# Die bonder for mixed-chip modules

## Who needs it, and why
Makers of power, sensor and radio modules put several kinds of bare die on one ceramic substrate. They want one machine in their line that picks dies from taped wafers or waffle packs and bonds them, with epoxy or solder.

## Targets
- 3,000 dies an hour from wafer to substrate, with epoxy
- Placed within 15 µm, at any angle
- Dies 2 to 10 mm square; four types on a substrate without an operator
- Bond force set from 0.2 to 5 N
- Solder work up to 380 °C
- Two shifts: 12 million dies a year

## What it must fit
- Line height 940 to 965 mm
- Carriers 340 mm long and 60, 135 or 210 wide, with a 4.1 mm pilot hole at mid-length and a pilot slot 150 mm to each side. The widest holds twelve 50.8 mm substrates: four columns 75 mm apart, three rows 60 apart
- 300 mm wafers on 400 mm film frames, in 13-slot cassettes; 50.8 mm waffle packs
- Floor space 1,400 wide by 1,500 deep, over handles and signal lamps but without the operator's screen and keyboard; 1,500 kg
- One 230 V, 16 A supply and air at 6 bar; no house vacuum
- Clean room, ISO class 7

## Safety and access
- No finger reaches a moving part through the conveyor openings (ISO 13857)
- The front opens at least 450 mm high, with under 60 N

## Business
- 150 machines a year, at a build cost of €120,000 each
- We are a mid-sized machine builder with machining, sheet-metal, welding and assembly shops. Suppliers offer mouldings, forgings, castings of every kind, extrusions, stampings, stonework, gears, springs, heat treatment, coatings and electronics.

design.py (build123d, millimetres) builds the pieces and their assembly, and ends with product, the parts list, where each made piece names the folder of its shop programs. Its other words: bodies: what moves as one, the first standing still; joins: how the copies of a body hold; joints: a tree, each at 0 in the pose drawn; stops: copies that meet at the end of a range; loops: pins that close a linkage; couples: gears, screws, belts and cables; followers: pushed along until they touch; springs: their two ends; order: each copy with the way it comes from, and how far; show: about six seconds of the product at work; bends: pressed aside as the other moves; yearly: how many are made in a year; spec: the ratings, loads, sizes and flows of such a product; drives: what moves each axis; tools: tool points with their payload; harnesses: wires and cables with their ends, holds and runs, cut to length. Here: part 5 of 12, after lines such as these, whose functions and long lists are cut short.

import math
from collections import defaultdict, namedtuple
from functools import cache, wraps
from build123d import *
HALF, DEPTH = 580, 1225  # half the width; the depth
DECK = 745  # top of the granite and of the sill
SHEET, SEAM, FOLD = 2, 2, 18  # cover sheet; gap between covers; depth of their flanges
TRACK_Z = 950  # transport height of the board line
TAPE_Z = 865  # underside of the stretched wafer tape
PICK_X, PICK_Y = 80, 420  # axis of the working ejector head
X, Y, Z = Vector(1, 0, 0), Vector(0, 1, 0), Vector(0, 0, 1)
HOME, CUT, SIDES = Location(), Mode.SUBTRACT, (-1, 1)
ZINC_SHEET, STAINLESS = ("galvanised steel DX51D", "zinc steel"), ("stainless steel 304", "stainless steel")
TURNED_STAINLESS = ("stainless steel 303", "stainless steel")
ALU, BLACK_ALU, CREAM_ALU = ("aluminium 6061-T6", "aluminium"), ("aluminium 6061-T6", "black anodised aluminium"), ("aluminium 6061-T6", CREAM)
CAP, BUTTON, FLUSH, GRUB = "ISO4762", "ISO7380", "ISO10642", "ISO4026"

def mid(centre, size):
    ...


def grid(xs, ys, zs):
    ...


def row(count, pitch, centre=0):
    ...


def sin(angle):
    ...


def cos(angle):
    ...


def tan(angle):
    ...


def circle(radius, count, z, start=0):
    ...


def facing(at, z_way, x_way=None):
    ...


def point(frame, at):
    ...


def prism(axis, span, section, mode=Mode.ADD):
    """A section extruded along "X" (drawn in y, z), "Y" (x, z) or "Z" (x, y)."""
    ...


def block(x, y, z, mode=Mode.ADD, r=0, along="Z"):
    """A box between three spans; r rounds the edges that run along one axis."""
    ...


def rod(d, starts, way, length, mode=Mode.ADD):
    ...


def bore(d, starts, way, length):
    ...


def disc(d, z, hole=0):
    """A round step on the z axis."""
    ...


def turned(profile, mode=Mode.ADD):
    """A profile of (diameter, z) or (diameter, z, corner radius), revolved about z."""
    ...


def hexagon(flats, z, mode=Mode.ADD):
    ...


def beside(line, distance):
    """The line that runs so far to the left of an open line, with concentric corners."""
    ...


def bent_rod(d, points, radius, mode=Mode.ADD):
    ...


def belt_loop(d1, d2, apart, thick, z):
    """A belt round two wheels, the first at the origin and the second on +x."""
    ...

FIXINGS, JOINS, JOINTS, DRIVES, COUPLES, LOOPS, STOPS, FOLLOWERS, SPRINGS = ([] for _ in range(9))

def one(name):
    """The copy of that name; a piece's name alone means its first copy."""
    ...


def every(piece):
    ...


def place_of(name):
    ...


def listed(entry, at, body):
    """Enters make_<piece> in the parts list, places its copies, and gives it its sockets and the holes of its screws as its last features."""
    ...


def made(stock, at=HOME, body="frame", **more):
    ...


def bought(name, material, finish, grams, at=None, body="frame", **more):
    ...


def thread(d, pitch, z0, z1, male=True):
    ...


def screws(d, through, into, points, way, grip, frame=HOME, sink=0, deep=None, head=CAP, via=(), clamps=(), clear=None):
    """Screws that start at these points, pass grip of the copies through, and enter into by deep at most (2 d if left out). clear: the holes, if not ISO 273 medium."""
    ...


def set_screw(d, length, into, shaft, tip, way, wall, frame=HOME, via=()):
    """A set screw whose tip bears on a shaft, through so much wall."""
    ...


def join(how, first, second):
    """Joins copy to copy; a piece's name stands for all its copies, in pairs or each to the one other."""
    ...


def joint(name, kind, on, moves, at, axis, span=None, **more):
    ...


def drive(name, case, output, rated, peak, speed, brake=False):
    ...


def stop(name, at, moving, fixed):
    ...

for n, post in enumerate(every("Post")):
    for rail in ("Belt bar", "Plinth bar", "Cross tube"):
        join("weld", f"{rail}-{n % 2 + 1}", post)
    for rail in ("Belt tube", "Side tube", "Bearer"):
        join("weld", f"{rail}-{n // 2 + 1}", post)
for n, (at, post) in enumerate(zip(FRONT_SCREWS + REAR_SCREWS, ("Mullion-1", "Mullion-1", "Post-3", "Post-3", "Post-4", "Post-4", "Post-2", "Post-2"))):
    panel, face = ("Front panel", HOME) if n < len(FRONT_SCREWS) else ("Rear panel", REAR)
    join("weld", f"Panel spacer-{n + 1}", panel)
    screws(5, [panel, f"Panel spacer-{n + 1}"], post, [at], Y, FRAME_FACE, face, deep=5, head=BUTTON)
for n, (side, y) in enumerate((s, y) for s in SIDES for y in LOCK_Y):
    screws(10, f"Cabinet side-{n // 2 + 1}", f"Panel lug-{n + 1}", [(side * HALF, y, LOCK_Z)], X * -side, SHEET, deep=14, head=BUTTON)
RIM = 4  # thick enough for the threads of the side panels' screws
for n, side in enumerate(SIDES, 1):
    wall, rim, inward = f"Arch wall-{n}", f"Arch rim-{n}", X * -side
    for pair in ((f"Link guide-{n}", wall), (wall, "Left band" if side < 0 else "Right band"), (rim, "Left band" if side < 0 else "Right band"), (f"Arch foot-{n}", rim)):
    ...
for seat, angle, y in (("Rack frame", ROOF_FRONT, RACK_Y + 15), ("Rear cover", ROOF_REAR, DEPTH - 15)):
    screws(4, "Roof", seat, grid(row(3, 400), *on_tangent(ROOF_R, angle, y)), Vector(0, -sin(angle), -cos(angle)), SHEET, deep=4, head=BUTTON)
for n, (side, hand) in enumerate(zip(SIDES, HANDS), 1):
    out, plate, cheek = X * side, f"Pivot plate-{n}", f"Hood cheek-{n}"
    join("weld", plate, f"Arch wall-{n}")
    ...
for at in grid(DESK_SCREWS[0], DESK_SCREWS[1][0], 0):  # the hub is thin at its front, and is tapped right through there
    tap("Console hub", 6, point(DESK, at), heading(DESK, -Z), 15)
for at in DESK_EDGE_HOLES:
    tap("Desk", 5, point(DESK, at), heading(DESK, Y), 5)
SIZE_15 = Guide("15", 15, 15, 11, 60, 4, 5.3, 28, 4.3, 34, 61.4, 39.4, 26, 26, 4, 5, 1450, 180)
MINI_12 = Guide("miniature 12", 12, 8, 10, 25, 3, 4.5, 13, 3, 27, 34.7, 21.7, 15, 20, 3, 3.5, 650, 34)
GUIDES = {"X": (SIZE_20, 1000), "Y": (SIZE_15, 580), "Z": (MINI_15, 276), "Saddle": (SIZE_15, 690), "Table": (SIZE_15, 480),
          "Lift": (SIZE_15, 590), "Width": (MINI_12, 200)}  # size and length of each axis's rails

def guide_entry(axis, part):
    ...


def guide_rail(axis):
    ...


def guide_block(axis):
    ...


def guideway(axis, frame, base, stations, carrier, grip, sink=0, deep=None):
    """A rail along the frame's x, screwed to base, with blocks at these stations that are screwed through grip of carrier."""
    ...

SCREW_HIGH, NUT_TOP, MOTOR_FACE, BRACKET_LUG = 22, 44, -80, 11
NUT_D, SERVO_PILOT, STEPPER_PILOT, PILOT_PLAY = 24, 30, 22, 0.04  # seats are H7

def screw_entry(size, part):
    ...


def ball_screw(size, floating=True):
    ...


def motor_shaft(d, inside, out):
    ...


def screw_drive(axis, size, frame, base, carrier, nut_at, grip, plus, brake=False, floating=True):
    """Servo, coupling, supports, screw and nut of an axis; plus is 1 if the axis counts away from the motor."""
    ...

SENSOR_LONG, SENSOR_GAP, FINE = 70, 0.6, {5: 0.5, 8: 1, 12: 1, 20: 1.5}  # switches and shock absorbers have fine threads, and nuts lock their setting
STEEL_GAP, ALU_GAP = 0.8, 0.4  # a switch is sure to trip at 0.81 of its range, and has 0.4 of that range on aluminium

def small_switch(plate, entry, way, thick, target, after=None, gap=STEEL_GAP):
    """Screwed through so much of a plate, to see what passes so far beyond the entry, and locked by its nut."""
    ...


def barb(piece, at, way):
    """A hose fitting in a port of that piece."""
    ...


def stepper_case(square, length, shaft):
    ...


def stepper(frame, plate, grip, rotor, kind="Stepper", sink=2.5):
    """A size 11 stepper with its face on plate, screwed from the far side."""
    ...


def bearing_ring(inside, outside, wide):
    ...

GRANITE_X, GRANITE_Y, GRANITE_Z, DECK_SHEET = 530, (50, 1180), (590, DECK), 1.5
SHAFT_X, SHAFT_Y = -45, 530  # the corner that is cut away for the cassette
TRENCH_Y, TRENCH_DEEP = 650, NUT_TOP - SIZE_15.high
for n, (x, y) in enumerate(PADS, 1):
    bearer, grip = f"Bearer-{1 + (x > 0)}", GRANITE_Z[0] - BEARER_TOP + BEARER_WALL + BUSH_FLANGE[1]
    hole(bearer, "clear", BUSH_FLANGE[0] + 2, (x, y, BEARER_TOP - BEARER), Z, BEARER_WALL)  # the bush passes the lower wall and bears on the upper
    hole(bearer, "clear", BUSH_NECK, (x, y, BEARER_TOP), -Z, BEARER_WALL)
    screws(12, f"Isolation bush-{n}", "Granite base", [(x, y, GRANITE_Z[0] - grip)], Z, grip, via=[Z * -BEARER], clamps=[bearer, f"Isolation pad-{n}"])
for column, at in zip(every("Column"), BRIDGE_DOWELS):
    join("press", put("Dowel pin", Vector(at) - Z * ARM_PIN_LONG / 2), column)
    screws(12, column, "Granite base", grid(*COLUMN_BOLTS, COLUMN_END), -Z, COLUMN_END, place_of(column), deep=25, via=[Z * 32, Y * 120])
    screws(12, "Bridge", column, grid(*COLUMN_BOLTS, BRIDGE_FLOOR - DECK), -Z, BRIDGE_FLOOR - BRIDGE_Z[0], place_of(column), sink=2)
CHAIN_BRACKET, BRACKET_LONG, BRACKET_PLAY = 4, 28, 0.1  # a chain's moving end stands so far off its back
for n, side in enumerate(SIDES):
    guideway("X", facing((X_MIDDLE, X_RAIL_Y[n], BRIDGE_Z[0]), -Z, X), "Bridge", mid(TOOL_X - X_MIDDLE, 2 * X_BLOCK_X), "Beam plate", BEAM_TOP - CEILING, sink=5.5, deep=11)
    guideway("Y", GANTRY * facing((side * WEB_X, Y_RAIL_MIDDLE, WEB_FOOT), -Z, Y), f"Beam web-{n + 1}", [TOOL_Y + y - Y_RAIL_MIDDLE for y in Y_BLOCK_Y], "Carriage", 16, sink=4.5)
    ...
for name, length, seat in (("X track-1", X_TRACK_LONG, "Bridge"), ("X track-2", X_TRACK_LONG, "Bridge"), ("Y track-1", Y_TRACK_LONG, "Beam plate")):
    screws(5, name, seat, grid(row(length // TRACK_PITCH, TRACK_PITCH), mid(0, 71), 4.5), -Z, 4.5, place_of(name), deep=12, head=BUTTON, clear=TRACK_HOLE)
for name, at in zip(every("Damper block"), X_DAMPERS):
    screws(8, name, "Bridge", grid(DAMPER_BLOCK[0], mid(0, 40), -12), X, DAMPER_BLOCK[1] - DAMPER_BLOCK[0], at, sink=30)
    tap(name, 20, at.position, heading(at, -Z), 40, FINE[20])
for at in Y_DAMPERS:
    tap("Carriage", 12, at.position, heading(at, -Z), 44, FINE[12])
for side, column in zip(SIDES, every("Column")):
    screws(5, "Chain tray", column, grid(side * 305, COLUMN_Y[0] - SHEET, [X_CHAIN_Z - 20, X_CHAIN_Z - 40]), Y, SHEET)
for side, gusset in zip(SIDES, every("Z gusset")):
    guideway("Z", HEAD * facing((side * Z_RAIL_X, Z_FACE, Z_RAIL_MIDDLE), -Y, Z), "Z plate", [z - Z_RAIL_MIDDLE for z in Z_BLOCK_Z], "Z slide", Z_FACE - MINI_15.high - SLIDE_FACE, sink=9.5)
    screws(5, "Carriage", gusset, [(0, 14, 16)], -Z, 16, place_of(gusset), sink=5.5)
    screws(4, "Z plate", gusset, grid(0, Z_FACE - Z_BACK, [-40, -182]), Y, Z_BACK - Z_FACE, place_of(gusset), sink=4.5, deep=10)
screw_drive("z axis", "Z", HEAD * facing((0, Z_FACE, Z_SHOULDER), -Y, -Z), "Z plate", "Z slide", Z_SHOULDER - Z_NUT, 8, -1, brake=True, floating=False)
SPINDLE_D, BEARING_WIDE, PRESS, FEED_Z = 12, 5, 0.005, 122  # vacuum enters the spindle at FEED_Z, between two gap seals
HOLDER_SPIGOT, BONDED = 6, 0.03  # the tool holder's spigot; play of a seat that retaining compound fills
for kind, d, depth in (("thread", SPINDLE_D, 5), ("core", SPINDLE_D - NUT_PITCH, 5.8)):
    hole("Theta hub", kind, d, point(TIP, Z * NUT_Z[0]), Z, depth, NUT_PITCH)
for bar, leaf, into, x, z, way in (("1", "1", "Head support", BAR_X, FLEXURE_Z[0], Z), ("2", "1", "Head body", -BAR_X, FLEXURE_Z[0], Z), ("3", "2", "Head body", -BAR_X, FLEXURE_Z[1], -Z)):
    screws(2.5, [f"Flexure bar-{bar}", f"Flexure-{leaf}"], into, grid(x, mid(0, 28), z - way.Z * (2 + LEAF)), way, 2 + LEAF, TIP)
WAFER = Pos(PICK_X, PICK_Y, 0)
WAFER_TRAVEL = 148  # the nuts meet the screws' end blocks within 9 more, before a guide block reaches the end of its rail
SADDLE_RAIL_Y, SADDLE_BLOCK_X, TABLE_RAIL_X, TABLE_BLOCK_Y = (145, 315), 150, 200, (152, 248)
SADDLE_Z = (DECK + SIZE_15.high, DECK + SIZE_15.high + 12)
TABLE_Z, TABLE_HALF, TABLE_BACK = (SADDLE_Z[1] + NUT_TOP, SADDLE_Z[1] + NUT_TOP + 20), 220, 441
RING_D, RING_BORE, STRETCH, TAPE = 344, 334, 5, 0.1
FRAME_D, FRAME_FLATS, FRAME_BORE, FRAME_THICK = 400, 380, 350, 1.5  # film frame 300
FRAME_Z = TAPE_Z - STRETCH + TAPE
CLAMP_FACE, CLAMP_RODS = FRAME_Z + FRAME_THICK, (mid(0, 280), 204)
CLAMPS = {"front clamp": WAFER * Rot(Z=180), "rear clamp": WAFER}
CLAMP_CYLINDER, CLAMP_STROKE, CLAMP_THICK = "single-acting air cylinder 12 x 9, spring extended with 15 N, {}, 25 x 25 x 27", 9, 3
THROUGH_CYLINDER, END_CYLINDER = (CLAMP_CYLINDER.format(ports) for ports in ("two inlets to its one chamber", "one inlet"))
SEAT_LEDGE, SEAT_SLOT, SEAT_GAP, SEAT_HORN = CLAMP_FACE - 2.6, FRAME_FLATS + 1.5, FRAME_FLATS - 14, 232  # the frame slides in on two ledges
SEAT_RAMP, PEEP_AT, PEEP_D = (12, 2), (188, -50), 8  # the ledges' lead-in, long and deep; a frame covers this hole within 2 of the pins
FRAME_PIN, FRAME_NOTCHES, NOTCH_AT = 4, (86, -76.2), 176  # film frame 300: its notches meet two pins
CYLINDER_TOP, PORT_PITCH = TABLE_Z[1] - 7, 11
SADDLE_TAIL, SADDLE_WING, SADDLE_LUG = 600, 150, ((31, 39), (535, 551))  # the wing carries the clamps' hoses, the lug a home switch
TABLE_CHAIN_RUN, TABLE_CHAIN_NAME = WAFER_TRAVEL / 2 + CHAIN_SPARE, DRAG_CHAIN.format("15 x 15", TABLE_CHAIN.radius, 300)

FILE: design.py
@made(("aluminium 6061-T6", "grey anodised aluminium"), WAFER, "wafer table")
def make_stretch_ring():
    with BuildPart() as p:
        turned([(RING_BORE, TABLE_Z[1]), (372, TABLE_Z[1]), (372, TABLE_Z[1] + 4), (RING_D, TABLE_Z[1] + 4), (RING_D, TAPE_Z, 2), (RING_BORE, TAPE_Z)])
    return p.part


@made(("aluminium 6061-T6", "grey anodised aluminium"), WAFER, "frame seat")
def make_frame_seat():
    """Raised, its ledges meet the cassette's slot and carry the tape 3 over the ring; pulled down, it lands on the table"""
    edge, foot, slot, crest = CLAMP_RODS[1] + 12, TABLE_Z[1], SEAT_SLOT / 2, SEAT_RAMP[0] - SEAT_HORN
    half = [(205, edge, 10), (-SEAT_HORN, edge, 4), (-SEAT_HORN, SEAT_GAP / 2), (-205, SEAT_GAP / 2, 8)]
    mouth = [(SEAT_HORN, slot), (crest + 15, slot), (crest, slot + 3)]
    with BuildPart() as p:
        prism("Z", (foot, CLAMP_FACE), half + [(q[0], -q[1], *q[2:]) for q in half[::-1]])
        prism("Z", (SEAT_LEDGE, CLAMP_FACE), mouth + [(x, -y) for x, y in mouth[::-1]], CUT)
        prism("Y", 2 * edge, [(-SEAT_HORN, SEAT_LEDGE - SEAT_RAMP[1]), (crest, SEAT_LEDGE), (crest, CLAMP_FACE), (-SEAT_HORN, CLAMP_FACE)], CUT)
        block(2 * SEAT_HORN, SEAT_GAP, (SEAT_LEDGE - 2.5, CLAMP_FACE), CUT)
        bore(374, Z * foot, Z, CLAMP_FACE - foot)
        bore(PEEP_D, (*PEEP_AT, foot), Z, CLAMP_FACE - foot)
        bore(FRAME_PIN, grid(NOTCH_AT, FRAME_NOTCHES, foot), Z, CLAMP_FACE - foot)
    return p.part


@listed({"bought": f"ISO2338 {FRAME_PIN}x14"}, [WAFER * Pos(*q) for q in grid(NOTCH_AT, FRAME_NOTCHES, TABLE_Z[1] + 0.5)], "frame seat")
def make_frame_pin():
    with BuildPart() as p:
        disc(FRAME_PIN, (0, 14))
    return p.part


@made(STAINLESS, [at * Pos(0, 0, CLAMP_FACE) for at in CLAMPS.values()], "frame seat")
def make_frame_clamp():
    with BuildPart() as p:
        block(340, (80, CLAMP_RODS[1] + 12), (0, CLAMP_THICK), r=10)
        bore(FRAME_BORE + 4, (0, 0, 0), Z, CLAMP_THICK)
    return p.part


def small_cylinder():
    with BuildPart() as p:
        block(25, 25, (-27, 0), r=3)
        bore(6.05, (0, 0, 0), -Z, 22)
    return p.part


CLAMP_CYLINDERS = [at * Pos(x, CLAMP_RODS[1], CYLINDER_TOP) * Rot(Z=math.copysign(90, x)) for at in CLAMPS.values() for x in CLAMP_RODS[0]]
FED, LINKED = CLAMP_CYLINDERS[::3], CLAMP_CYLINDERS[1:3]  # the air passes through each right-hand cylinder to the left-hand one


@bought(THROUGH_CYLINDER, "aluminium", "aluminium", 35, FED, "wafer table")
def make_clamp_cylinder():
    return small_cylinder()


@bought(THROUGH_CYLINDER, "stainless steel", "chrome", 6, FED, "frame seat")
def make_clamp_rod():
    return motor_shaft(6, 20, TABLE_Z[1] - CYLINDER_TOP)


@bought(END_CYLINDER, "aluminium", "aluminium", 35, LINKED, "wafer table")
def make_end_cylinder():
    return small_cylinder()


@bought(END_CYLINDER, "stainless steel", "chrome", 6, LINKED, "frame seat")
def make_end_rod():
    return motor_shaft(6, 20, TABLE_Z[1] - CYLINDER_TOP)


@bought("film frame 300", "stainless steel", "stainless steel", 300, WAFER * Pos(0, 0, FRAME_Z) * Rot(Z=-90), "frame seat", prop=True)
def make_film_frame():
    apex, flank = NOTCH_AT - FRAME_PIN - 0.1, 30 * tan(30)
    with BuildPart() as p:
        disc(FRAME_D, (0, FRAME_THICK), hole=FRAME_BORE)
        block(FRAME_FLATS, FRAME_FLATS, (0, FRAME_THICK), Mode.INTERSECT)
        for aside in FRAME_NOTCHES:
            prism("Z", (0, FRAME_THICK), [(-aside, apex, 1.5), (flank - aside, apex + 30), (-flank - aside, apex + 30)], CUT)
    return p.part


@bought("dicing tape 0.1, stretched", "PVC", "#4f86c6 plastic", 14, WAFER * Pos(0, 0, TAPE_Z), "frame seat", prop=True, flexible=True)
def make_dicing_tape():
    line = [(0, 0), (RING_D / 2, 0), (FRAME_BORE / 2 - 0.5, -STRETCH), (186, -STRETCH)]
    with BuildPart() as p:
        turned([(2 * r, z) for r, z in line + beside(line, TAPE)[::-1]])
    return p.part


@bought("wafer 300, diced 10 x 10, the first dies picked", "silicon", "#59607a paint", 127, WAFER * Pos(0, 0, TAPE_Z + TAPE), "frame seat", prop=True)
def make_wafer():
    with BuildPart() as p:
        disc(300, (0, 0.775))
        prism("Z", (0, 0.775), [(0, -149), (-2, -151), (2, -151)], CUT)
        block((-65, 5), 10, (0, 0.775), CUT)
    return p.part


for side, y in zip(SIDES, SADDLE_RAIL_Y):
    guideway("Saddle", WAFER * Pos(0, y, DECK), "Granite base", mid(0, 2 * SADDLE_BLOCK_X), "Saddle", 12, sink=4.5)
    middle = TABLE_BACK - 1 - GUIDES["Table"][1] / 2
    guideway("Table", WAFER * facing((side * TABLE_RAIL_X, middle, TABLE_Z[0]), -Z, Y), "Wafer table", [v - middle for v in TABLE_BLOCK_Y], "Saddle", 28, sink=7.5)
screw_drive("wafer x", "Wafer", Pos(PICK_X - WAFER_TRAVEL - 32, TRENCH_Y, DECK - TRENCH_DEEP), "Granite base", "Saddle", WAFER_TRAVEL + 32, 12, 1)
screw_drive("wafer y", "Wafer", WAFER * facing((0, 225, SADDLE_Z[1]), Z, Y), "Saddle", "Wafer table", WAFER_TRAVEL + 32, 20, 1)
screws(3, "Stretch ring", "Wafer table", circle(180, 6, TABLE_Z[1] + 4, 30), -Z, 4, WAFER)
for kind, n in ((kind, n) for kind in ("Clamp", "End") for n in (1, 2)):
    at, grip = place_of(f"{kind} rod-{n}"), CLAMP_FACE + CLAMP_THICK - TABLE_Z[1]
    screws(3, f"{kind} cylinder-{n}", "Wafer table", circle(11, 2, -27, 45), Z, 27, at, sink=3)
    screws(3, [f"Frame clamp-{n}", "Frame seat"], f"{kind} rod-{n}", [(0, 0, TABLE_Z[1] + grip - CYLINDER_TOP)], -Z, grip, at, head=FLUSH)
screws(3, "Table chain", "Glide sheet", grid(mid(TABLE_CHAIN_RUN - 14, 14), 0, 2), -Z, 4, place_of("Table chain"), deep=2, head=BUTTON)
screws(3, "Saddle", "Table chain end", grid(mid(-BRACKET_LONG / 2, 14), -7, 12), -Z, 12, place_of("Table chain end"), sink=3.5, deep=5)
TABLE_HOMES = [small_switch("Saddle", point(WAFER, (38, TRENCH_Y - PICK_Y, SADDLE_Z[1])), -Z, 12, 17),  # sees the x screw's end block
               small_switch("Saddle", point(WAFER, (SADDLE_LUG[0][1], sum(SADDLE_LUG[1]) / 2, SADDLE_Z[1] + 10)), -X, 8, 14, gap=ALU_GAP)]  # sees the y nut's block
join("glue", "Glide sheet", "Granite base")
join("glue", "Film frame", "Dicing tape")
join("glue", "Wafer", "Dicing tape")
join("press", "Frame pin", "Frame seat")
joint("wafer x", "slide", "frame", "saddle", (PICK_X, TRENCH_Y, SADDLE_Z[0]), X, mid(0, 2 * WAFER_TRAVEL))
joint("wafer y", "slide", "saddle", "wafer table", (PICK_X, PICK_Y + sum(TABLE_BLOCK_Y) / 2, TABLE_Z[0]), Y, mid(0, 2 * WAFER_TRAVEL))
joint("frame seat", "slide", "wafer table", "frame seat", FED[0].position, Z, (0, CLAMP_STROKE))
drive("frame seat", "Clamp cylinder", "Clamp rod", 126, 138, 50)  # four cylinders pull at 5.5 bar, less their springs, which lift the seat's 32 N with 60

# ================================================================ ejector; x and y from the working head
HEADS, TURRET_R = 5, 45
TURRET = WAFER * Pos(0, -TURRET_R, 0)
HEAD_FOOT, HEAD_HIGH, NOSE_GAP = 725, 86, 6
HEAD_LIFT = TAPE_Z - HEAD_FOOT - HEAD_HIGH
STATIONS = [TURRET * Rot(Z=360 * k / HEADS) * Pos(0, TURRET_R, HEAD_FOOT) for k in range(HEADS)]
HEAD_BODIES = [f"ejector head {k + 1}" for k in range(HEADS)]
NEEDLE_BODIES = ["needle", *HEAD_BODIES[1:]]
GUIDE_RODS, GUIDE_SEAT, LUG_HIGH = grid(mid(0, 10), -24, 0), 4 + BONDED, 25
GUIDE_SEATS = [point(TURRET.inverse() * at, q) for at in STATIONS for q in GUIDE_RODS]
TURRET_TOP = HEAD_FOOT + LUG_HIGH + HEAD_LIFT
STAND_Z, TOWER_TOP, INDEX_AT = (620, 632), 660, Vector(62, -30, 0)  # the index motor, from the turret
BELT_PITCH, BELT_WIDE, PULLEY_TEETH = 3, 9, (48, 16)  # HTD 3M; the index motor's peak pulls it with 150 N
PULLEY_D = [round(teeth * BELT_PITCH / math.pi - 0.76, 1) for teeth in PULLEY_TEETH]
BELT_Z, PULLEY_SCREW_Z = STAND_Z[0] - 10 - BELT_WIDE, STAND_Z[0] - 4.5
LIFT_ARM_Z, CAM_Z, CAM_THROW, LIFT_X, LIFT_TOP = (643, 655), 622, 1, 90, 698
EJECTOR_PORTS, INDEX_DROP, SEAT_DEEP = grid(LIFT_X, mid(2, 46), 0), (109, -75, 0), 6.8  # holes in the base; the heads' seats are cones of 60 degrees
ROD_D, ROD_LONG, CAM_D = 4, HEAD_FOOT - NOSE_GAP + 4 - (CAM_Z + 9 - CAM_THROW), 18
INDEX_MOTOR = "planetary gear motor 28 mm, 24 V, 60 rpm, 0.6 N m, encoder"
EJECTOR_CYLINDER = "guided air cylinder 16 x 65 with magnetic end switch"  # with stroke to spare, it presses the head against the turret's cap
HOOK_GROOVE, HOOK_Z, HOOK_Y = 26, (30, 39), 18  # each head swings onto a hook, which pulls it down again
NEEDLE_R, TAPE_RINGS, RING_WIDE, RING_DEEP = 3.25, (6.5, 12.5, 17.5), 1.2, 0.4  # the outer vacuum grooves hold the tape beside a 10 mm die

STEM_D, CAP_BORE, KEY_D, KEY_TIP, KEY_Z = 9.6, 9.8, 2, 4, 62  # a pin in the cap runs in a keyway of the carrier's stem
NEEDLE_SEATS = [(0, 0, 67.5), *circle(NEEDLE_R, 4, 67.5, 45)]  # a large die stands on the four outer needles, a small one on the middle one
NEEDLES = [(k, seat) for k in range(HEADS) for seat in (NEEDLE_SEATS[:1] if k else NEEDLE_SEATS[1:])]


@made(ALU, WAFER * Pos(0, 0, GRANITE_Z[0]))
def make_ejector_base():
    with BuildPart() as p:
        block((-95, 150), (-155, 75), (-15, 0), r=8)
        prism("Z", (-15, 0), [(-68, -58, 7), (-44, -58, 7), (-44, -20, 3), (55, -20, 7), (55, 38, 7), (-68, 38, 7)], CUT)  # the cables of the lift arm hang through it
        bore(12, EJECTOR_PORTS, -Z, 15)
        bore(20, INDEX_DROP, -Z, 15)
    return p.part


@made(ALU, TURRET)
def make_turret_stand():
    seat = 19 - PRESS
    with BuildPart() as p:
        block((-38, 98), (-52, 17), (GRANITE_Z[0], STAND_Z[1]))
        block((-26, 86), (-52, 17), (GRANITE_Z[0], STAND_Z[0]), CUT)
        disc(30, (STAND_Z[1], TOWER_TOP))
        bore(16, Z * STAND_Z[0], Z, TOWER_TOP - STAND_Z[0])
        bore(seat, [Z * STAND_Z[0], Z * (TOWER_TOP - BEARING_WIDE)], Z, BEARING_WIDE)
        bore(13, INDEX_AT + Z * STAND_Z[0], Z, 12)  # the motor shifts in its screws' play to set the belt
    return p.part


@bought("BEARING 6800", "bearing steel", "ground steel", 3.5, [TURRET * Pos(0, 0, z) for z in (STAND_Z[0], TOWER_TOP - 5)])
def make_turret_outer_ring():
    return bearing_ring(13.4, 19, 5)


@bought("BEARING 6800", "bearing steel", "ground steel", 1.5, [TURRET * Pos(0, 0, z) for z in (STAND_Z[0], TOWER_TOP - 5)], "turret")
def make_turret_inner_ring():
    return bearing_ring(10, 12.9, 5)


@made(TURNED_STAINLESS, TURRET, "turret")
def make_turret():
    with BuildPart() as p:
        turned([(0, BELT_Z - 1), (9.98, BELT_Z - 1), (9.98, STAND_Z[0]), (10 + PRESS, STAND_Z[0] + 0.5), (10 + PRESS, TOWER_TOP), (12.5, TOWER_TOP), (12.5, TOWER_TOP + 2), (22, TOWER_TOP + 2), (22, HEAD_FOOT - 10),
                (54, HEAD_FOOT - 10), (54, HEAD_FOOT), (22, HEAD_FOOT), (22, TURRET_TOP), (0, TURRET_TOP)])
        bore(GUIDE_SEAT, GUIDE_SEATS, -Z, 10)
    return p.part


@made(TURNED_STAINLESS, TURRET, "turret")
def make_turret_cap():
    with BuildPart() as p:
        disc(52, (TURRET_TOP, TURRET_TOP + 5))
        bore(4.1, GUIDE_SEATS, Z, TURRET_TOP + 5 - HEAD_FOOT)
    return p.part


@bought("hardened guide shaft 4 x 90", "bearing steel", "ground steel", 9, [at * Pos(*q) for at in STATIONS for q in GUIDE_RODS], "turret")
def make_head_guide():
    return motor_shaft(4, 8, 82)


@made(("aluminium 7075-T6", "grey anodised aluminium"), STATIONS, HEAD_BODIES, threads=[thread(18, 1, 55, 46, False)])
def make_ejector_housing():
    with BuildPart() as p:
        disc(32, (0, LUG_HIGH))
        block(18, (-30, 0), (0, LUG_HIGH), r=2)
        fillet([edge for edge in p.edges().filter_by(Axis.Z) if -15 < edge.center().Y < -12], 8)
        disc(32, (LUG_HIGH, 55))
        turned([(0, 0), (6.1 + 2 * SEAT_DEEP * tan(30), 0), (6.1, SEAT_DEEP), (6.1, 9), (12, 9), (12, 10), (14, 10), (14, 43), (17, 43), (17, 46), (18, 46), (18, 55), (0, 55)], CUT)
        turned([(d, z) for d, heights in ((HOOK_GROOVE, HOOK_Z), (32, HOOK_Z[::-1])) for z in heights], CUT)
        bore(4.05, GUIDE_RODS, Z, LUG_HIGH)
    return p.part


@made(TURNED_STAINLESS, STATIONS, HEAD_BODIES, threads=[thread(18, 1, 53, 47)])
def make_ejector_cap():
    """Its key takes the carrier along before the thread bites, so the needles stay under their holes. Shoulder and thread sealant keep the vacuum in."""
    top = HEAD_HIGH
    with BuildPart() as p:
        grooves = [(d + side * RING_WIDE, top - deep) for d in TAPE_RINGS[::-1] for side, deep in ((1, 0), (1, RING_DEEP), (-1, RING_DEEP), (-1, 0))]
        turned([(CAP_BORE, 47), (16.6, 47), (18, 47.7), (18, 53), (16.5, 53), (16.5, 55), (24, 55), (24, top, 1.5), *grooves, (1, top), (1, top - 1.5), (CAP_BORE, top - 1.5)])
        for side in SIDES:
            block((side * TAPE_RINGS[0] / 2, side * TAPE_RINGS[-1] / 2), RING_WIDE, (top - RING_DEEP, top), CUT)
        bore(1, circle(NEEDLE_R, 8, top), -Z, 2)  # for needles and vacuum in turn
        bore(KEY_D, Z * KEY_Z, X, 12)
    return p.part


@listed({"bought": f"ISO2338 {KEY_D}x8"}, [at * facing((KEY_TIP, 0, KEY_Z), X) for at in STATIONS], HEAD_BODIES)
def make_cap_key():
    with BuildPart() as p:
        disc(KEY_D, (0, 8))
    return p.part


@made(TURNED_STAINLESS, STATIONS, NEEDLE_BODIES)
def make_needle_carrier():
    with BuildPart() as p:
        turned([(0, 4.5), (5, 4.5), (5, 10), (13.95, 10), (13.95, 25), (STEM_D, 25), (STEM_D, 72), (0, 72)])
        block((KEY_TIP - 0.3, STEM_D), KEY_D + 0.1, (KEY_Z - 4, 75), CUT, r=1, along="X")
        bore(0.75, NEEDLE_SEATS, Z, 4.5)
        block((5, 8), 12, (10, 25), CUT)  # lets the vacuum pass, from the relief in the housing's floor
    return p.part


@bought("carbide ejector needle 0.7 x 18", "tungsten carbide", "ground steel", 0.1, [STATIONS[k] * Pos(*seat) for k, seat in NEEDLES], [NEEDLE_BODIES[k] for k, _ in NEEDLES])
def make_ejector_needle():
    with BuildPart() as p:
        turned([(0, 0), (0.7, 0), (0.7, 16), (0.1, 18), (0, 18)])
    return p.part


@made(("stainless steel 304", "stainless steel"), [at * Pos(0, 0, 25) for at in STATIONS], HEAD_BODIES)
def make_needle_spring():
    """Wire 1, six active coils, 30 free: 9 N as fitted."""
    with BuildPart() as p:
        disc(12, (0, 22), hole=10)
    return p.part


def toothed_pulley(d, shaft):
    face, top = BELT_WIDE + 1, STAND_Z[0] - BELT_Z
    with BuildPart() as p:
        turned([(shaft, -1), (d + 4, -1), (d + 4, 0), (d, 0), (d, face), (d + 4, face), (d + 4, face + 1), (shaft + 10, face + 1), (shaft + 10, top - 1),
                (shaft + 2.5, top - 1), (shaft + 2.5, top), (shaft, top)])
    return p.part


@bought(f"timing pulley HTD 3M, {PULLEY_TEETH[0]} teeth, {BELT_WIDE} mm belt, bore 10", "aluminium", "aluminium", 55, TURRET * Pos(0, 0, BELT_Z), "turret")
def make_turret_pulley():
    return toothed_pulley(PULLEY_D[0], 10)


@bought(f"timing pulley HTD 3M, {PULLEY_TEETH[1]} teeth, {BELT_WIDE} mm belt, bore 6", "aluminium", "aluminium", 8, TURRET * Pos(INDEX_AT + Z * BELT_Z), "index rotor")
def make_index_pulley():
    return toothed_pulley(PULLEY_D[1], 6)


@bought(f"timing belt HTD 3M, {BELT_WIDE} wide, 237 long", "rubber CR", "black rubber", 5, TURRET * facing(Z * BELT_Z, Z, INDEX_AT))
def make_index_belt():
    with BuildPart() as p:
        belt_loop(*PULLEY_D, INDEX_AT.length, 1.2, (0.5, BELT_WIDE + 0.5))
    return p.part


@bought(INDEX_MOTOR, "steel", "steel", 190, TURRET * facing(INDEX_AT + Z * STAND_Z[1], -Z, X))
def make_index_motor_case():
    with BuildPart() as p:
        turned([(0, -78), (28, -78), (28, 0), (12, 0), (12, 2), (6.05, 2), (6.05, -15), (0, -15)])
    return p.part


@bought(INDEX_MOTOR, "steel", "steel", 10, TURRET * facing(INDEX_AT + Z * STAND_Z[1], -Z, X), "index rotor")
def make_index_motor_shaft():
    return motor_shaft(6, 15, 26)


def guided_body(x, y, high, rods):
    with BuildPart() as p:
        block(x, y, (0, high), r=2)
        bore(8.05, [(*q, high) for q in rods], -Z, high - 3)
    return p.part


def guided_table(x, y, high, top, rods):
    with BuildPart() as p:
        block(x, y, (high, top), r=2)
        rod(8, [(*q, high) for q in rods], -Z, high - 4)
    return p.part


@bought(EJECTOR_CYLINDER, "aluminium", "aluminium", 330, WAFER * Pos(LIFT_X, 2, GRANITE_Z[0]))
def make_ejector_cylinder():
    return guided_body(30, 56, 98, [(0, -19), (0, 0), (0, 19)])


@bought(EJECTOR_CYLINDER, "steel", "chrome", 180, WAFER * Pos(LIFT_X, 2, GRANITE_Z[0]), "ejector lift")
def make_ejector_ram():
    return guided_table(30, 56, 98, LIFT_TOP - GRANITE_Z[0], [(0, -19), (0, 0), (0, 19)])


@made(ALU, WAFER, "ejector lift")
def make_lift_arm():
    low, high = LIFT_ARM_Z
    with BuildPart() as p:
        prism("Y", (-16, HOOK_Y), [(-24, CAM_Z + 3), (-18, CAM_Z + 3), (-18, low, 4.5), (12, low, 4.5), (12, CAM_Z - 16), (18, CAM_Z - 16), (18, low, 4.5), (70, low), (70, LIFT_TOP, 4.5),
                        (LIFT_X + 15, LIFT_TOP), (LIFT_X + 15, LIFT_TOP + 10), (60, LIFT_TOP + 10), (60, high, 4.5), (-24, high)])
        bore(4.05, (0, 0, low), Z, high - low)
        for side in SIDES:
            block((-24, -18), (side * 6, side * HOOK_Y), (CAM_Z, low - 4.5), CUT)  # a key passes to the motor's screws
    return p.part


@made(STAINLESS, WAFER, "ejector lift")
def make_return_hook():
    top = HEAD_FOOT + HOOK_Z[0] + 0.5 + SHEET
    with BuildPart() as p:
        prism("X", 6, [(HOOK_Y, LIFT_ARM_Z[0]), (HOOK_Y + 6, LIFT_ARM_Z[0]), (HOOK_Y + 6, top, 2), (HOOK_GROOVE / 2 + 0.5, top), (HOOK_GROOVE / 2 + 0.5, top - SHEET), (HOOK_Y, top - SHEET)])
    return p.part


@made(TURNED_STAINLESS, WAFER, "ejector lift")
def make_centring_nose():
    foot, seat = LIFT_ARM_Z[1], HEAD_FOOT - NOSE_GAP
    with BuildPart() as p:
        turned([(4.05, foot), (22, foot), (22, seat), (13.8, seat), (9.8, seat + 3.5), (5, seat + 3.5), (5, foot + 12), (4.05, foot + 12)])
        turned([(15.6, seat), (19.6, seat), (19.6, seat - 1.2), (15.6, seat - 1.2)], CUT)
        bore(5.7, Z * foot, Z, 1.3)
        bore(2.5, (0, 0, foot + 30), X, 11)  # vacuum port
    return p.part


def o_ring(inside, cord):
    with BuildPart() as p:
        Torus((inside + cord) / 2, cord / 2)
    return p.part


@listed({"bought": "ORING 16x1.5"}, WAFER * Pos(0, 0, HEAD_FOOT - NOSE_GAP - 0.45), "ejector lift")
def make_nose_seal():
    return o_ring(16, 1.5)


@listed({"bought": "ORING 4x1"}, WAFER * Pos(0, 0, LIFT_ARM_Z[1] + 0.65), "ejector lift")
def make_rod_seal():
    return o_ring(4, 1)


@made(("tool steel O1", "ground steel"), WAFER * Pos(0, 0, CAM_Z + 9 - CAM_THROW), "push rod")
def make_push_rod():
    with BuildPart() as p:
        disc(ROD_D, (0, ROD_LONG))
    return p.part


@made(("case-hardening steel 16MnCr5", "ground steel"), WAFER * facing((0, 0, CAM_Z), X, Z), "needle cam")
def make_needle_cam():
    with BuildPart() as p:
        rod(CAM_D, (-CAM_THROW, 0, -3), Z, 7)
        disc(14, (4, 11))
        bore(5, (0, 0, -3), Z, 14)
    return p.part


screws(8, "Ejector base", "Granite base", grid([-70, 125], [-142, 62], GRANITE_Z[0] - 15), Z, 15, WAFER, deep=20)
screws(5, "Ejector base", "Turret stand", grid([-32, 92], [-40, 5], GRANITE_Z[0] - 15), Z, 15, TURRET, sink=5)
screws(4, "Ejector base", "Ejector cylinder", grid(mid(0, 20), mid(0, 20), -15), Z, 15, place_of("Ejector cylinder"), deep=10)
screws(4, "Lift arm", "Ejector ram", grid(mid(LIFT_X, 20), mid(0, 20), LIFT_TOP + 10), -Z, 10, WAFER)
screws(3, "Lift arm", "Centring nose", [(-5, -5, LIFT_ARM_Z[0]), (5, 5, LIFT_ARM_Z[0])], Z, 12, WAFER)
screws(2.5, "Return hook", "Lift arm", grid(0, HOOK_Y + 6, mid(sum(LIFT_ARM_Z) / 2, 6)), -Y, 6, WAFER, deep=4)
screws(3, "Turret stand", "Index motor case", circle(10.5, 2, 12), -Z, 12, place_of("Index motor case"), sink=3.5, deep=4)
screws(3, "Turret cap", "Turret", circle(6, 2, TURRET_TOP + 5), -Z, 5, TURRET, deep=3, head=FLUSH)
NEEDLE_MOTOR = stepper(WAFER * facing((18, 0, CAM_Z), -X, Y), "Lift arm", 6, "needle cam", sink=0)
NOSE_BARB = barb("Centring nose", point(WAFER, (11, 0, LIFT_ARM_Z[1] + 30)), -X)
NEEDLE_HOME = small_switch("Lift arm", point(WAFER, (-24, 0, CAM_Z + 9.5)), X, 6, 21, "Needle cam")  # sees the cam's lobe
TURRET_HOME = small_switch("Turret stand", point(TURRET, (-38, 0, PULLEY_SCREW_Z)), X, 12, 25)  # sees the pulley's set screw, which stands 3 out of the hub
set_screw(3, 3, "Needle cam", NEEDLE_MOTOR[1], (7.5, 2.5, CAM_Z), -Y, 4.5, WAFER)
set_screw(4, 8, "Turret pulley", "Turret", (0, -5, PULLEY_SCREW_Z), Y, 5, TURRET)
set_screw(3, 3, "Index pulley", "Index motor shaft", INDEX_AT + (0, -3, PULLEY_SCREW_Z), Y, 5, TURRET)
for how, first, second in (("press", "Turret outer ring", "Turret stand"), ("press", "Turret inner ring", "Turret"), ("glue", "Head guide", "Turret"), ("press", "Cap key", "Ejector cap"),
                           *[("glue", name, f"Needle carrier-{k + 1}") for name, (k, _) in zip(every("Ejector needle"), NEEDLES)], ("glue", "Nose seal", "Centring nose")):
    join(how, first, second)
joint("turret", "hinge", "frame", "turret", point(TURRET, Z * TOWER_TOP), Z, (-180, 180))
joint("index rotor", "hinge", "frame", "index rotor", point(TURRET, INDEX_AT + Z * STAND_Z[1]), Z)
joint("ejector lift", "slide", "frame", "ejector lift", point(WAFER, (LIFT_X, 2, LIFT_TOP)), Z, (0, HEAD_LIFT + NOSE_GAP))
joint("needle cam", "hinge", "ejector lift", "needle cam", point(WAFER, Z * CAM_Z), X, (0, 180), after={"ejector lift": HEAD_LIFT + NOSE_GAP})
joint("push rod", "slide", "ejector lift", "push rod", point(WAFER, Z * LIFT_ARM_Z[1]), Z, (0, 2 * CAM_THROW))
for n, (body, at) in enumerate(zip(HEAD_BODIES, STATIONS), 1):
    joint(body, "slide", "turret", body, point(at, (0, -24, 0)), Z, (0, HEAD_LIFT))
    stop(body, 0, f"Ejector housing-{n}", "Turret")
    stop(body, HEAD_LIFT, f"Ejector housing-{n}", "Turret cap")
joint("needle", "slide", HEAD_BODIES[0], "needle", point(STATIONS[0], Z * 20), Z, (0, 2 * CAM_THROW - 0.5))
COUPLES.append({"follows": "index rotor", "drive": "turret", "between": ["Index pulley-1", "Turret pulley-1"], "belt": "Index belt-1"})
FOLLOWERS.extend({"joint": name, "between": [one(a), one(b)], "toward": -1} for name, a, b in (
    *[(body, housing, "Centring nose") for body, housing in zip(HEAD_BODIES, every("Ejector housing"))], ("push rod", "Push rod", "Needle cam"), ("needle", "Needle carrier", "Push rod")))
SPRINGS.append({"copy": "Needle spring-1", "from": ["needle", point(STATIONS[0], Z * 25)], "to": [HEAD_BODIES[0], point(STATIONS[0], Z * 47)]})
drive("turret", "Index motor case", "Index motor shaft", 1.7, 3.4, 120)
drive("ejector lift", "Ejector cylinder", "Ejector ram", 100, 110, 200)
drive("needle cam", *NEEDLE_MOTOR, 0.04, 0.06, 3600)

# ================================================================ cassette lift
LOAD_X, LOAD_Y = PICK_X + WAFER_TRAVEL, PICK_Y - WAFER_TRAVEL  # where the table takes a frame
CASSETTE_X, CASSETTE_LONG, CASSETTE_WIDE, SLOTS, SLOT_PITCH, FIRST_SLOT = -267, 382, 398, 13, 10, 16
PLATFORM_Z, PLATFORM_RANGE = 640, (420, 855)  # the cassette's lowest slot needs 852
CASSETTE_PLAY, PLATFORM_RIM, CASSETTE_KEEL = 0.3, 4, 20  # the cassette slides straight in along a rib under its floor, and drops behind the front rim
HOIST_X, HOIST_FACE, HOIST_Z, HOIST_RAIL_X, HOIST_SHOULDER = -380, SHAFT_Y - 15, (225, 830), 60, 325
HOIST_NUT, CRADLE_Y = PLATFORM_Z - 64, HOIST_FACE - NUT_TOP - 12


@guide_entry("Lift", "rail")
def make_lift_rail():
    return guide_rail("Lift")


@screw_entry("Lift", "screw")
def make_lift_screw():
    return ball_screw("Lift")


@made(ALU, (HOIST_X, HOIST_FACE, 0))
def make_lift_upright():
    with BuildPart() as p:
        block(160, (0, SHAFT_Y - HOIST_FACE), HOIST_Z)
    return p.part


@made(ALU, (HOIST_X, CRADLE_Y, PLATFORM_Z), "cassette lift")
def make_lift_carriage():
    with BuildPart() as p:
        block(160, (0, 12), (-170, -10))
        for side in SIDES:
            block(mid(side * HOIST_RAIL_X, 40), (0, HOIST_FACE - SIZE_15.high - CRADLE_Y), (-170, -10))
    return p.part


@made(ALU, grid(mid(HOIST_X, 64), CRADLE_Y, PLATFORM_Z - 10), "cassette lift")
def make_platform_rib():
    with BuildPart() as p:
        prism("X", 12, [(0, 0), (-340, 0), (-340, -22), (-25, -150), (0, -150)])
    return p.part


@made(ALU, (CASSETTE_X, LOAD_Y, PLATFORM_Z), "cassette lift")
def make_lift_platform():
    with BuildPart() as p:
        block(CASSETTE_LONG, CASSETTE_WIDE + 2 * PLATFORM_RIM, (-10, PLATFORM_RIM), r=2)
        block(CASSETTE_LONG, (-CASSETTE_WIDE, 0), (PLATFORM_RIM / 2, PLATFORM_RIM), CUT)
        block(CASSETTE_LONG, CASSETTE_WIDE + CASSETTE_PLAY, (0, PLATFORM_RIM), CUT)
        half = [((CASSETTE_KEEL + CASSETTE_PLAY) / 2 + flare, y) for flare, y in ((0, CASSETTE_WIDE), (0, 20 - CASSETTE_WIDE / 2), (4, -CASSETTE_WIDE / 2 - PLATFORM_RIM))]
        prism("Z", (-4.5, PLATFORM_RIM), half + [(-x, y) for x, y in half[::-1]], CUT)
        block((30, 160), 280, (-10, 0), CUT, r=25)
    return p.part


@bought("cassette for 13 film frames 300, with handle and guide bar", "aluminium", "aluminium", 3400, (CASSETTE_X, LOAD_Y, PLATFORM_Z), "cassette lift", prop=True)
def make_cassette():  # frame slots 300
    high = FIRST_SLOT + SLOTS * SLOT_PITCH + 6
    with BuildPart() as p:
        block(CASSETTE_LONG, CASSETTE_WIDE, (0, high))
        block(CASSETTE_LONG, FRAME_FLATS - 14, (3, high - 3), CUT)
        block(CASSETTE_KEEL, CASSETTE_WIDE, (-4, 0))
        bent_rod(8, [(x, -CASSETTE_WIDE / 2 - out, high / 2) for x, out in ((-60, 0), (-60, 24), (60, 24), (60, 0))], 10)
        with Locations(*[(0, 0, FIRST_SLOT + k * SLOT_PITCH + 2.5) for k in range(SLOTS)]):
            Box(CASSETTE_LONG, FRAME_FLATS + 2, 5, mode=CUT)
    return p.part


for side, rib in zip(SIDES, every("Platform rib")):
    middle = HOIST_Z[1] - GUIDES["Lift"][1] / 2
    guideway("Lift", facing((HOIST_X + side * HOIST_RAIL_X, HOIST_FACE, middle), -Y, Z), "Lift upright", [HOIST_NUT - 35 - middle], "Lift carriage", 28, sink=7.5)
    screws(5, "Lift carriage", rib, grid(0, 12, [-25, -130]), -Y, 12, place_of(rib), sink=5.5, deep=13.5)
    screws(5, "Lift platform", rib, grid(0, [-40, -160, -320], 10), -Z, 10, place_of(rib), sink=5.5)
screws(8, "Lift upright", "Granite base", grid(mid(HOIST_X, 68), HOIST_FACE, [665, 720]), Y, SHAFT_Y - HOIST_FACE, deep=20)
screw_drive("cassette lift", "Lift", facing((HOIST_X, HOIST_FACE, HOIST_SHOULDER), -Y, Z), "Lift upright", "Lift carriage", HOIST_NUT - HOIST_SHOULDER, 12, 1, brake=True)
LIFT_HOME = small_switch("Lift upright", (HOIST_X + 18, SHAFT_Y, HOIST_NUT + PLATFORM_RANGE[0] - PLATFORM_Z - 12), -Y, SHAFT_Y - HOIST_FACE, SHAFT_Y - HOIST_FACE + 5, "Granite base", ALU_GAP)  # sees the nut block
LIFT_HOME_NUT = every("Switch nut")[-1]
join("rests", "Cassette", "Lift platform")
AT_CASSETTE = {"wafer x": LOAD_X - PICK_X, "wafer y": LOAD_Y - PICK_Y}  # the table stands beside the lift's way
joint("cassette lift", "slide", "frame", "cassette lift", (HOIST_X, HOIST_FACE, HOIST_NUT), Z, [z - PLATFORM_Z for z in PLATFORM_RANGE], after=AT_CASSETTE)

# ================================================================ conveyor and heated stage
BED_X, BED_Y, BED_Z, LEG_X = 560, (585, 880), (882, 897), 500
FRONT_RAIL, TRACK_WIDE, NARROWEST, RAIL_THICK, RAIL_TOP = 600, 210, 60, 10, TRACK_Z + 3
REAR_RAIL = FRONT_RAIL + TRACK_WIDE  # inner faces of the rails
WHEEL_X, WHEEL_D, WHEEL_Z = 535, 24, TRACK_Z - 13
BAND, SLIDES_LONG = 0.05, 2 * WHEEL_X - 40  # the belts are steel bands, which run on slides
SLIDE_Z, SLIDE_X = (TRACK_Z - BAND - 10, TRACK_Z - BAND), mid(0, SLIDES_LONG / 2)
HOT_FROM, GROWTH = -40, 1  # from here on each rail stands back so far: the carrier is 1.5 wider at 425 C
PORT_GUARD, PORT_SLOT = 5, (TRACK_Z - 2, TRACK_Z + 6)
PORT_GUARD_FACE = HALF - SHEET - RIM - PORT_GUARD
TAKE_UP = (WHEEL_X - 6, WHEEL_X + 8)  # the idler slides in this slot to tension the belt, at most 6 outward, so that no finger reaches its wheel
WIDTH_RAIL_X, WIDTH_SCREW, WIDTH_BLOCK_Y = 420, Vector(-60, 0, 917), REAR_RAIL + 28
STAGE_X, STAGE_Y, STAGE_GAP = (0, 315), (FRONT_RAIL + 12, REAR_RAIL - 12), 2
STAGE_MIDDLE, CARRIER_LONG = sum(STAGE_X) / 2, 340
STAGE = Pos(STAGE_MIDDLE, sum(STAGE_Y) / 2, 0)
HOT_Z, STAGE_Z, LIFT_SEAT, AIR_GAP = (TRACK_Z - STAGE_GAP - 13, TRACK_Z - STAGE_GAP), (914, 921), BED_Z[1] - 8, 2
DISPENSE_AT, COLUMN_PITCH, PILOT_D, PILOT_Y = Pos(-270, sum(STAGE_Y) / 2, 0), 75, 4, -85  # the carrier is pinned here twice, for two columns of substrates at a time
STAGE_CYLINDERS = [at * Pos(x, 0, LIFT_SEAT) * Rot(Z=90) for at, x in ((STAGE, -75), (STAGE, 75), (DISPENSE_AT, 0))]  # under the centres of weight
# Stage and dispensing table are change parts, made to the carrier's width. They come off from above, and the bed is tapped under the middle of three tracks.
TRACKS, LIFT_SCREWS = (TRACK_WIDE, (TRACK_WIDE + NARROWEST) / 2, NARROWEST), [(-10, -13, 19), (10, 13, 19)]
PILOTS, PILOT_SHANK, PILOT_PRESS, PILOT_HOLE, PILOT_SLOT = grid(mid(0, 2 * COLUMN_PITCH), PILOT_Y, HOT_Z[1]), (-8, 0.5), 0.02, 4.1, 1
STAGE_POSTS, HEATER_X = grid(mid(0, 280), mid(0, 150), STAGE_Z[1]), row(4, COLUMN_PITCH)
POST_D, POST_BORE, POST_SLIDE, SHIELD = 12, 6.2, 2, 1  # a post may slide so far each way, and goes out by 1.1 at 425 C
RAILS = {"front": (Pos(0, FRONT_RAIL, 0), "frame"), "rear": (Pos(0, REAR_RAIL, 0) * Rot(Z=180), "rear rail")}  # each with +y toward the carrier
RAIL_FRAMES, RAIL_BODIES = (list(v) for v in zip(*RAILS.values()))
IDLER, WIDTH_MOTOR = "ball-bearing belt idler 24 x 7", "lead screw stepper motor 17 x 40, Tr8 x 2, 230 long"
BELT_FEED, BELT_RISE = math.radians((WHEEL_D + BAND) / 2), 3  # of the carrier, for each degree of the pulleys; the belt's slope from wheel to slide
BELT_MOTOR, BELT_MOTOR_LONG = "geared stepper motor 28 square, 0.67 A, planetary 5:1, 0.27 N m", 60  # 15 N a belt; two carriers, one at the stopper, take 7
# At the end of its stroke the stage holds the carrier 3 over the belts, by vacuum alone; the dispensing table has stroke to spare.
STAGE_CYLINDER = "guided short-stroke air cylinder 16 x 5, spring return, FKM seals, magnetic end switch, 60 x 40 x 25"
LIFTER_RODS = [(-20, 0), (0, 0), (20, 0)]
HEATER_D, HEATER_Y, LEAD_Y = 6.5, (-88, 92), -82  # on the stage; the leads drop at its front
CUT_OUT_AT, PROBE_AT, VACUUM_AT, EARTH_AT = (Vector(x, y, HOT_Z[0]) for x, y in ((-18, -78), (18, -78), (0, -60), (-50, -66)))
EARTH_THREAD = 7
PIPE_D, PIPE_WALL, PIPE_BEND, PIPE_SEAT, PIPE_DROP, PIPE_RUN = 4, 0.75, 12, 5, HOT_Z[0] - BED_Z[1] - 3.5, 190
GROOVE_WIDE, GROOVE_DEEP = 3, 1
COOLING_AT, COOLING_DROP, COOLING_RUN = Vector(9, 0, STAGE_Z[1]), STAGE_Z[1] - BED_Z[1] - 3.5, 130
TRAY_X, TRAY_Y, TRAY_TONGUE = (-550, 440), (BED_Y[1] - 14, 1002), 1045


def conveyor_rail(foot, hand):
    """hand: 1 if the carrier leaves toward the rail's +x."""
    block(2 * BED_X, (-RAIL_THICK, 0), (foot, RAIL_TOP))
    block(SLIDES_LONG, (0, 6), (SLIDE_Z[0] - 4, SLIDE_Z[0]))  # the belt's slides lie on this ledge
    block((hand * HOT_FROM, hand * (BED_X + 10)), (-GROWTH, 0), (TRACK_Z - 0.5, RAIL_TOP + 15), CUT, r=8.5, along="Y")
    block(TAKE_UP, (-RAIL_THICK, 0), mid(WHEEL_Z, 4.6), CUT, r=2.2, along="Y")


@made(ALU)
def make_conveyor_bed():
    with BuildPart() as p:
        block(2 * BED_X, BED_Y, BED_Z)
        for at in STAGE_CYLINDERS:
            block(mid(at.position.X, 40.2), (FRONT_RAIL - 6, at.position.Y + 36), (LIFT_SEAT, BED_Z[1]), CUT, r=6.5)
    return p.part


@made(ALU, grid([-LEG_X, LEG_X], sum(BED_Y) / 2, DECK))
def make_conveyor_leg():
    with BuildPart() as p:
        high = BED_Z[0] - DECK
        half = [(135, 0), (135, 20), (100, 20, 8), (100, high - 25, 8), (125, high - 18), (125, high)]
        prism("X", 30, half + [(-q[0], *q[1:]) for q in half[::-1]])
        block(30, 130, (28, high - 32), CUT, r=15, along="X")
    return p.part


@made(ALU, RAIL_FRAMES[0])
def make_front_rail():
    with BuildPart() as p:
        conveyor_rail(BED_Z[1], 1)
    return p.part


@made(ALU, RAIL_FRAMES[1], "rear rail")
def make_rear_rail():
    with BuildPart() as p:
        conveyor_rail(BED_Z[1] + MINI_12.rail_high + 1, -1)
        bore(10.3, (-WIDTH_SCREW.X, 0, WIDTH_SCREW.Z), -Y, RAIL_THICK)
        for at in STAGE_CYLINDERS:
            block(mid(-at.position.X, 54), (-RAIL_THICK, 0), (BED_Z[0], STAGE_Z[0] + 4), CUT, r=6.5, along="Y")  # passes over the cylinder
    return p.part


@made(BLACK_ALU, [Pos(0, FRONT_RAIL, RAIL_TOP), Pos(0, REAR_RAIL, RAIL_TOP + 3) * Rot(X=180)], RAIL_BODIES)
def make_guide_strip():
    """The dispensing table presses the cold carrier against its lip, which ends before the stage. The rear one is turned over."""
    with BuildPart() as p:
        prism("Z", (0, 3), [(-BED_X, -RAIL_THICK), (BED_X, -RAIL_THICK), (BED_X, -GROWTH), (HOT_FROM, -GROWTH, 4), (HOT_FROM - 15, 4), (15 - BED_X, 4), (-BED_X, 0)])
    return p.part


@made(("polyimide", "#4a3a24 plastic"), [at * Pos(x, 0, 0) for at in RAIL_FRAMES for x in SLIDE_X], [body for body in RAIL_BODIES for _ in SLIDE_X])
def make_belt_slide():
    """Keeps the carrier's heat from the rail. It is screwed at its middle, and its ends are free to grow"""
    with BuildPart() as p:
        block(SLIDES_LONG / 2 - 4, (0, 6), SLIDE_Z)
    return p.part

@made(ALU, [at * facing((-WHEEL_X, 0, WHEEL_Z), Y, X) for at in RAIL_FRAMES], [f"{side} pulley" for side in RAILS])
def make_belt_pulley():
    with BuildPart() as p:
        turned([(5, 0.5), (WHEEL_D, 0.5), (WHEEL_D, 6.2), (WHEEL_D + 1.4, 6.2), (WHEEL_D + 1.4, 11), (5, 11)])
    return p.part


@bought(IDLER, "steel", "steel", 5, [at * facing((WHEEL_X, 0, WHEEL_Z), Y, X) for at in RAIL_FRAMES], RAIL_BODIES)
def make_idler_hub():
    with BuildPart() as p:
        turned([(0, 0), (12, 0), (12, 0.45), (9, 0.45), (9, 7.55), (12, 7.55), (12, 8.5), (0, 8.5)])
    return p.part


@bought(IDLER, "aluminium", "aluminium", 8, [at * facing((WHEEL_X, 0, WHEEL_Z), Y, X) for at in RAIL_FRAMES], [f"{side} idler" for side in RAILS])
def make_idler_wheel():
    with BuildPart() as p:
        turned([(9.05, 0.5), (WHEEL_D, 0.5), (WHEEL_D, 6.2), (WHEEL_D + 1.4, 6.2), (WHEEL_D + 1.4, 7.5), (9.05, 7.5)])
    return p.part


@bought("endless stainless steel flat belt 5 x 0.05, 2216 long, to 450 C", "stainless spring steel 301", "stainless steel", 4.4, [at * facing((0, 0, WHEEL_Z), Y, -X) for at in RAIL_FRAMES], RAIL_BODIES,
        flexible=True)
def make_conveyor_belt():
    """Tensioned to 15 N. It rises from its wheels onto the slides, so that the carrier passes over their flanges."""
    with BuildPart() as p:
        for grow, mode in ((BAND, Mode.ADD), (0, CUT)):
            r, top = WHEEL_D / 2 + grow, SLIDE_Z[1] - WHEEL_Z + grow
            leave = (WHEEL_X + r * sin(BELT_RISE), r * cos(BELT_RISE))
            with BuildSketch() as loop:
                with BuildLine():
                    Polyline((0, top), (SLIDES_LONG / 2, top), leave)
                    ThreePointArc(leave, (WHEEL_X + r, 0), (WHEEL_X, -r))
                    Line((WHEEL_X, -r), (0, -r))
                    mirror(about=Plane.YZ)
                make_face()
            prism("Z", (1, 6), loop.sketch, mode)
    return p.part


@bought(BELT_MOTOR, "laminated steel", "black paint", 200)
def make_belt_motor_case():
    return stepper_case(28, BELT_MOTOR_LONG, 5)


@bought(BELT_MOTOR, "stainless steel 303", "ground steel", 6)
def make_belt_motor_shaft():
    return motor_shaft(5, 20, 20)


@guide_entry("Width", "rail")
def make_width_rail():
    return guide_rail("Width")


@guide_entry("Width", "block")
def make_width_block():
    return guide_block("Width")


@made(ALU, grid(mid(0, 2 * WIDTH_RAIL_X), REAR_RAIL + RAIL_THICK, BED_Z[1] + MINI_12.high), "rear rail")
def make_rail_foot():
    with BuildPart() as p:
        block(50, (0, 34), (0, 12))
    return p.part


HOME_SEAT = WIDTH_SCREW + (-32, BED_Y[1] + 5, 0)
HOME_REACH = HOME_SEAT.Y - REAR_RAIL - RAIL_THICK - SENSOR_GAP


@bought("inductive proximity switch M8 x 1, 70 long, with lock nut and lead, PNP, 24 V, range 2", "stainless steel", "nickel", 20, facing(HOME_SEAT - Y * HOME_REACH, Y),
        threads=[thread(8, FINE[8], 0, HOME_REACH)])
def make_home_switch():
    """Sees the rear rail at the widest setting."""
    with BuildPart() as p:
        disc(8, (0, SENSOR_LONG))
        hexagon(13, (HOME_REACH, HOME_REACH + 4))
    return p.part


@made(ALU, (WIDTH_SCREW.X, BED_Y[1], 0))
def make_width_motor_plate():
    with BuildPart() as p:
        block((-42, 23), (0, 5), (BED_Z[0], WIDTH_SCREW.Z + 22), r=3, along="Y")
        bore(STEPPER_PILOT, Z * WIDTH_SCREW.Z, Y, 5)
    return p.part


@bought(WIDTH_MOTOR, "laminated steel", "black paint", 274, facing(WIDTH_SCREW + Y * (BED_Y[1] + 5), -Y, X))
def make_width_motor_case():
    return stepper_case(42.3, 40, 8)


@bought(WIDTH_MOTOR, "stainless steel 304", "steel", 78, facing(WIDTH_SCREW + Y * (BED_Y[1] + 5), -Y, X), "width screw")
def make_width_screw():
    return motor_shaft(8, 20, 230)
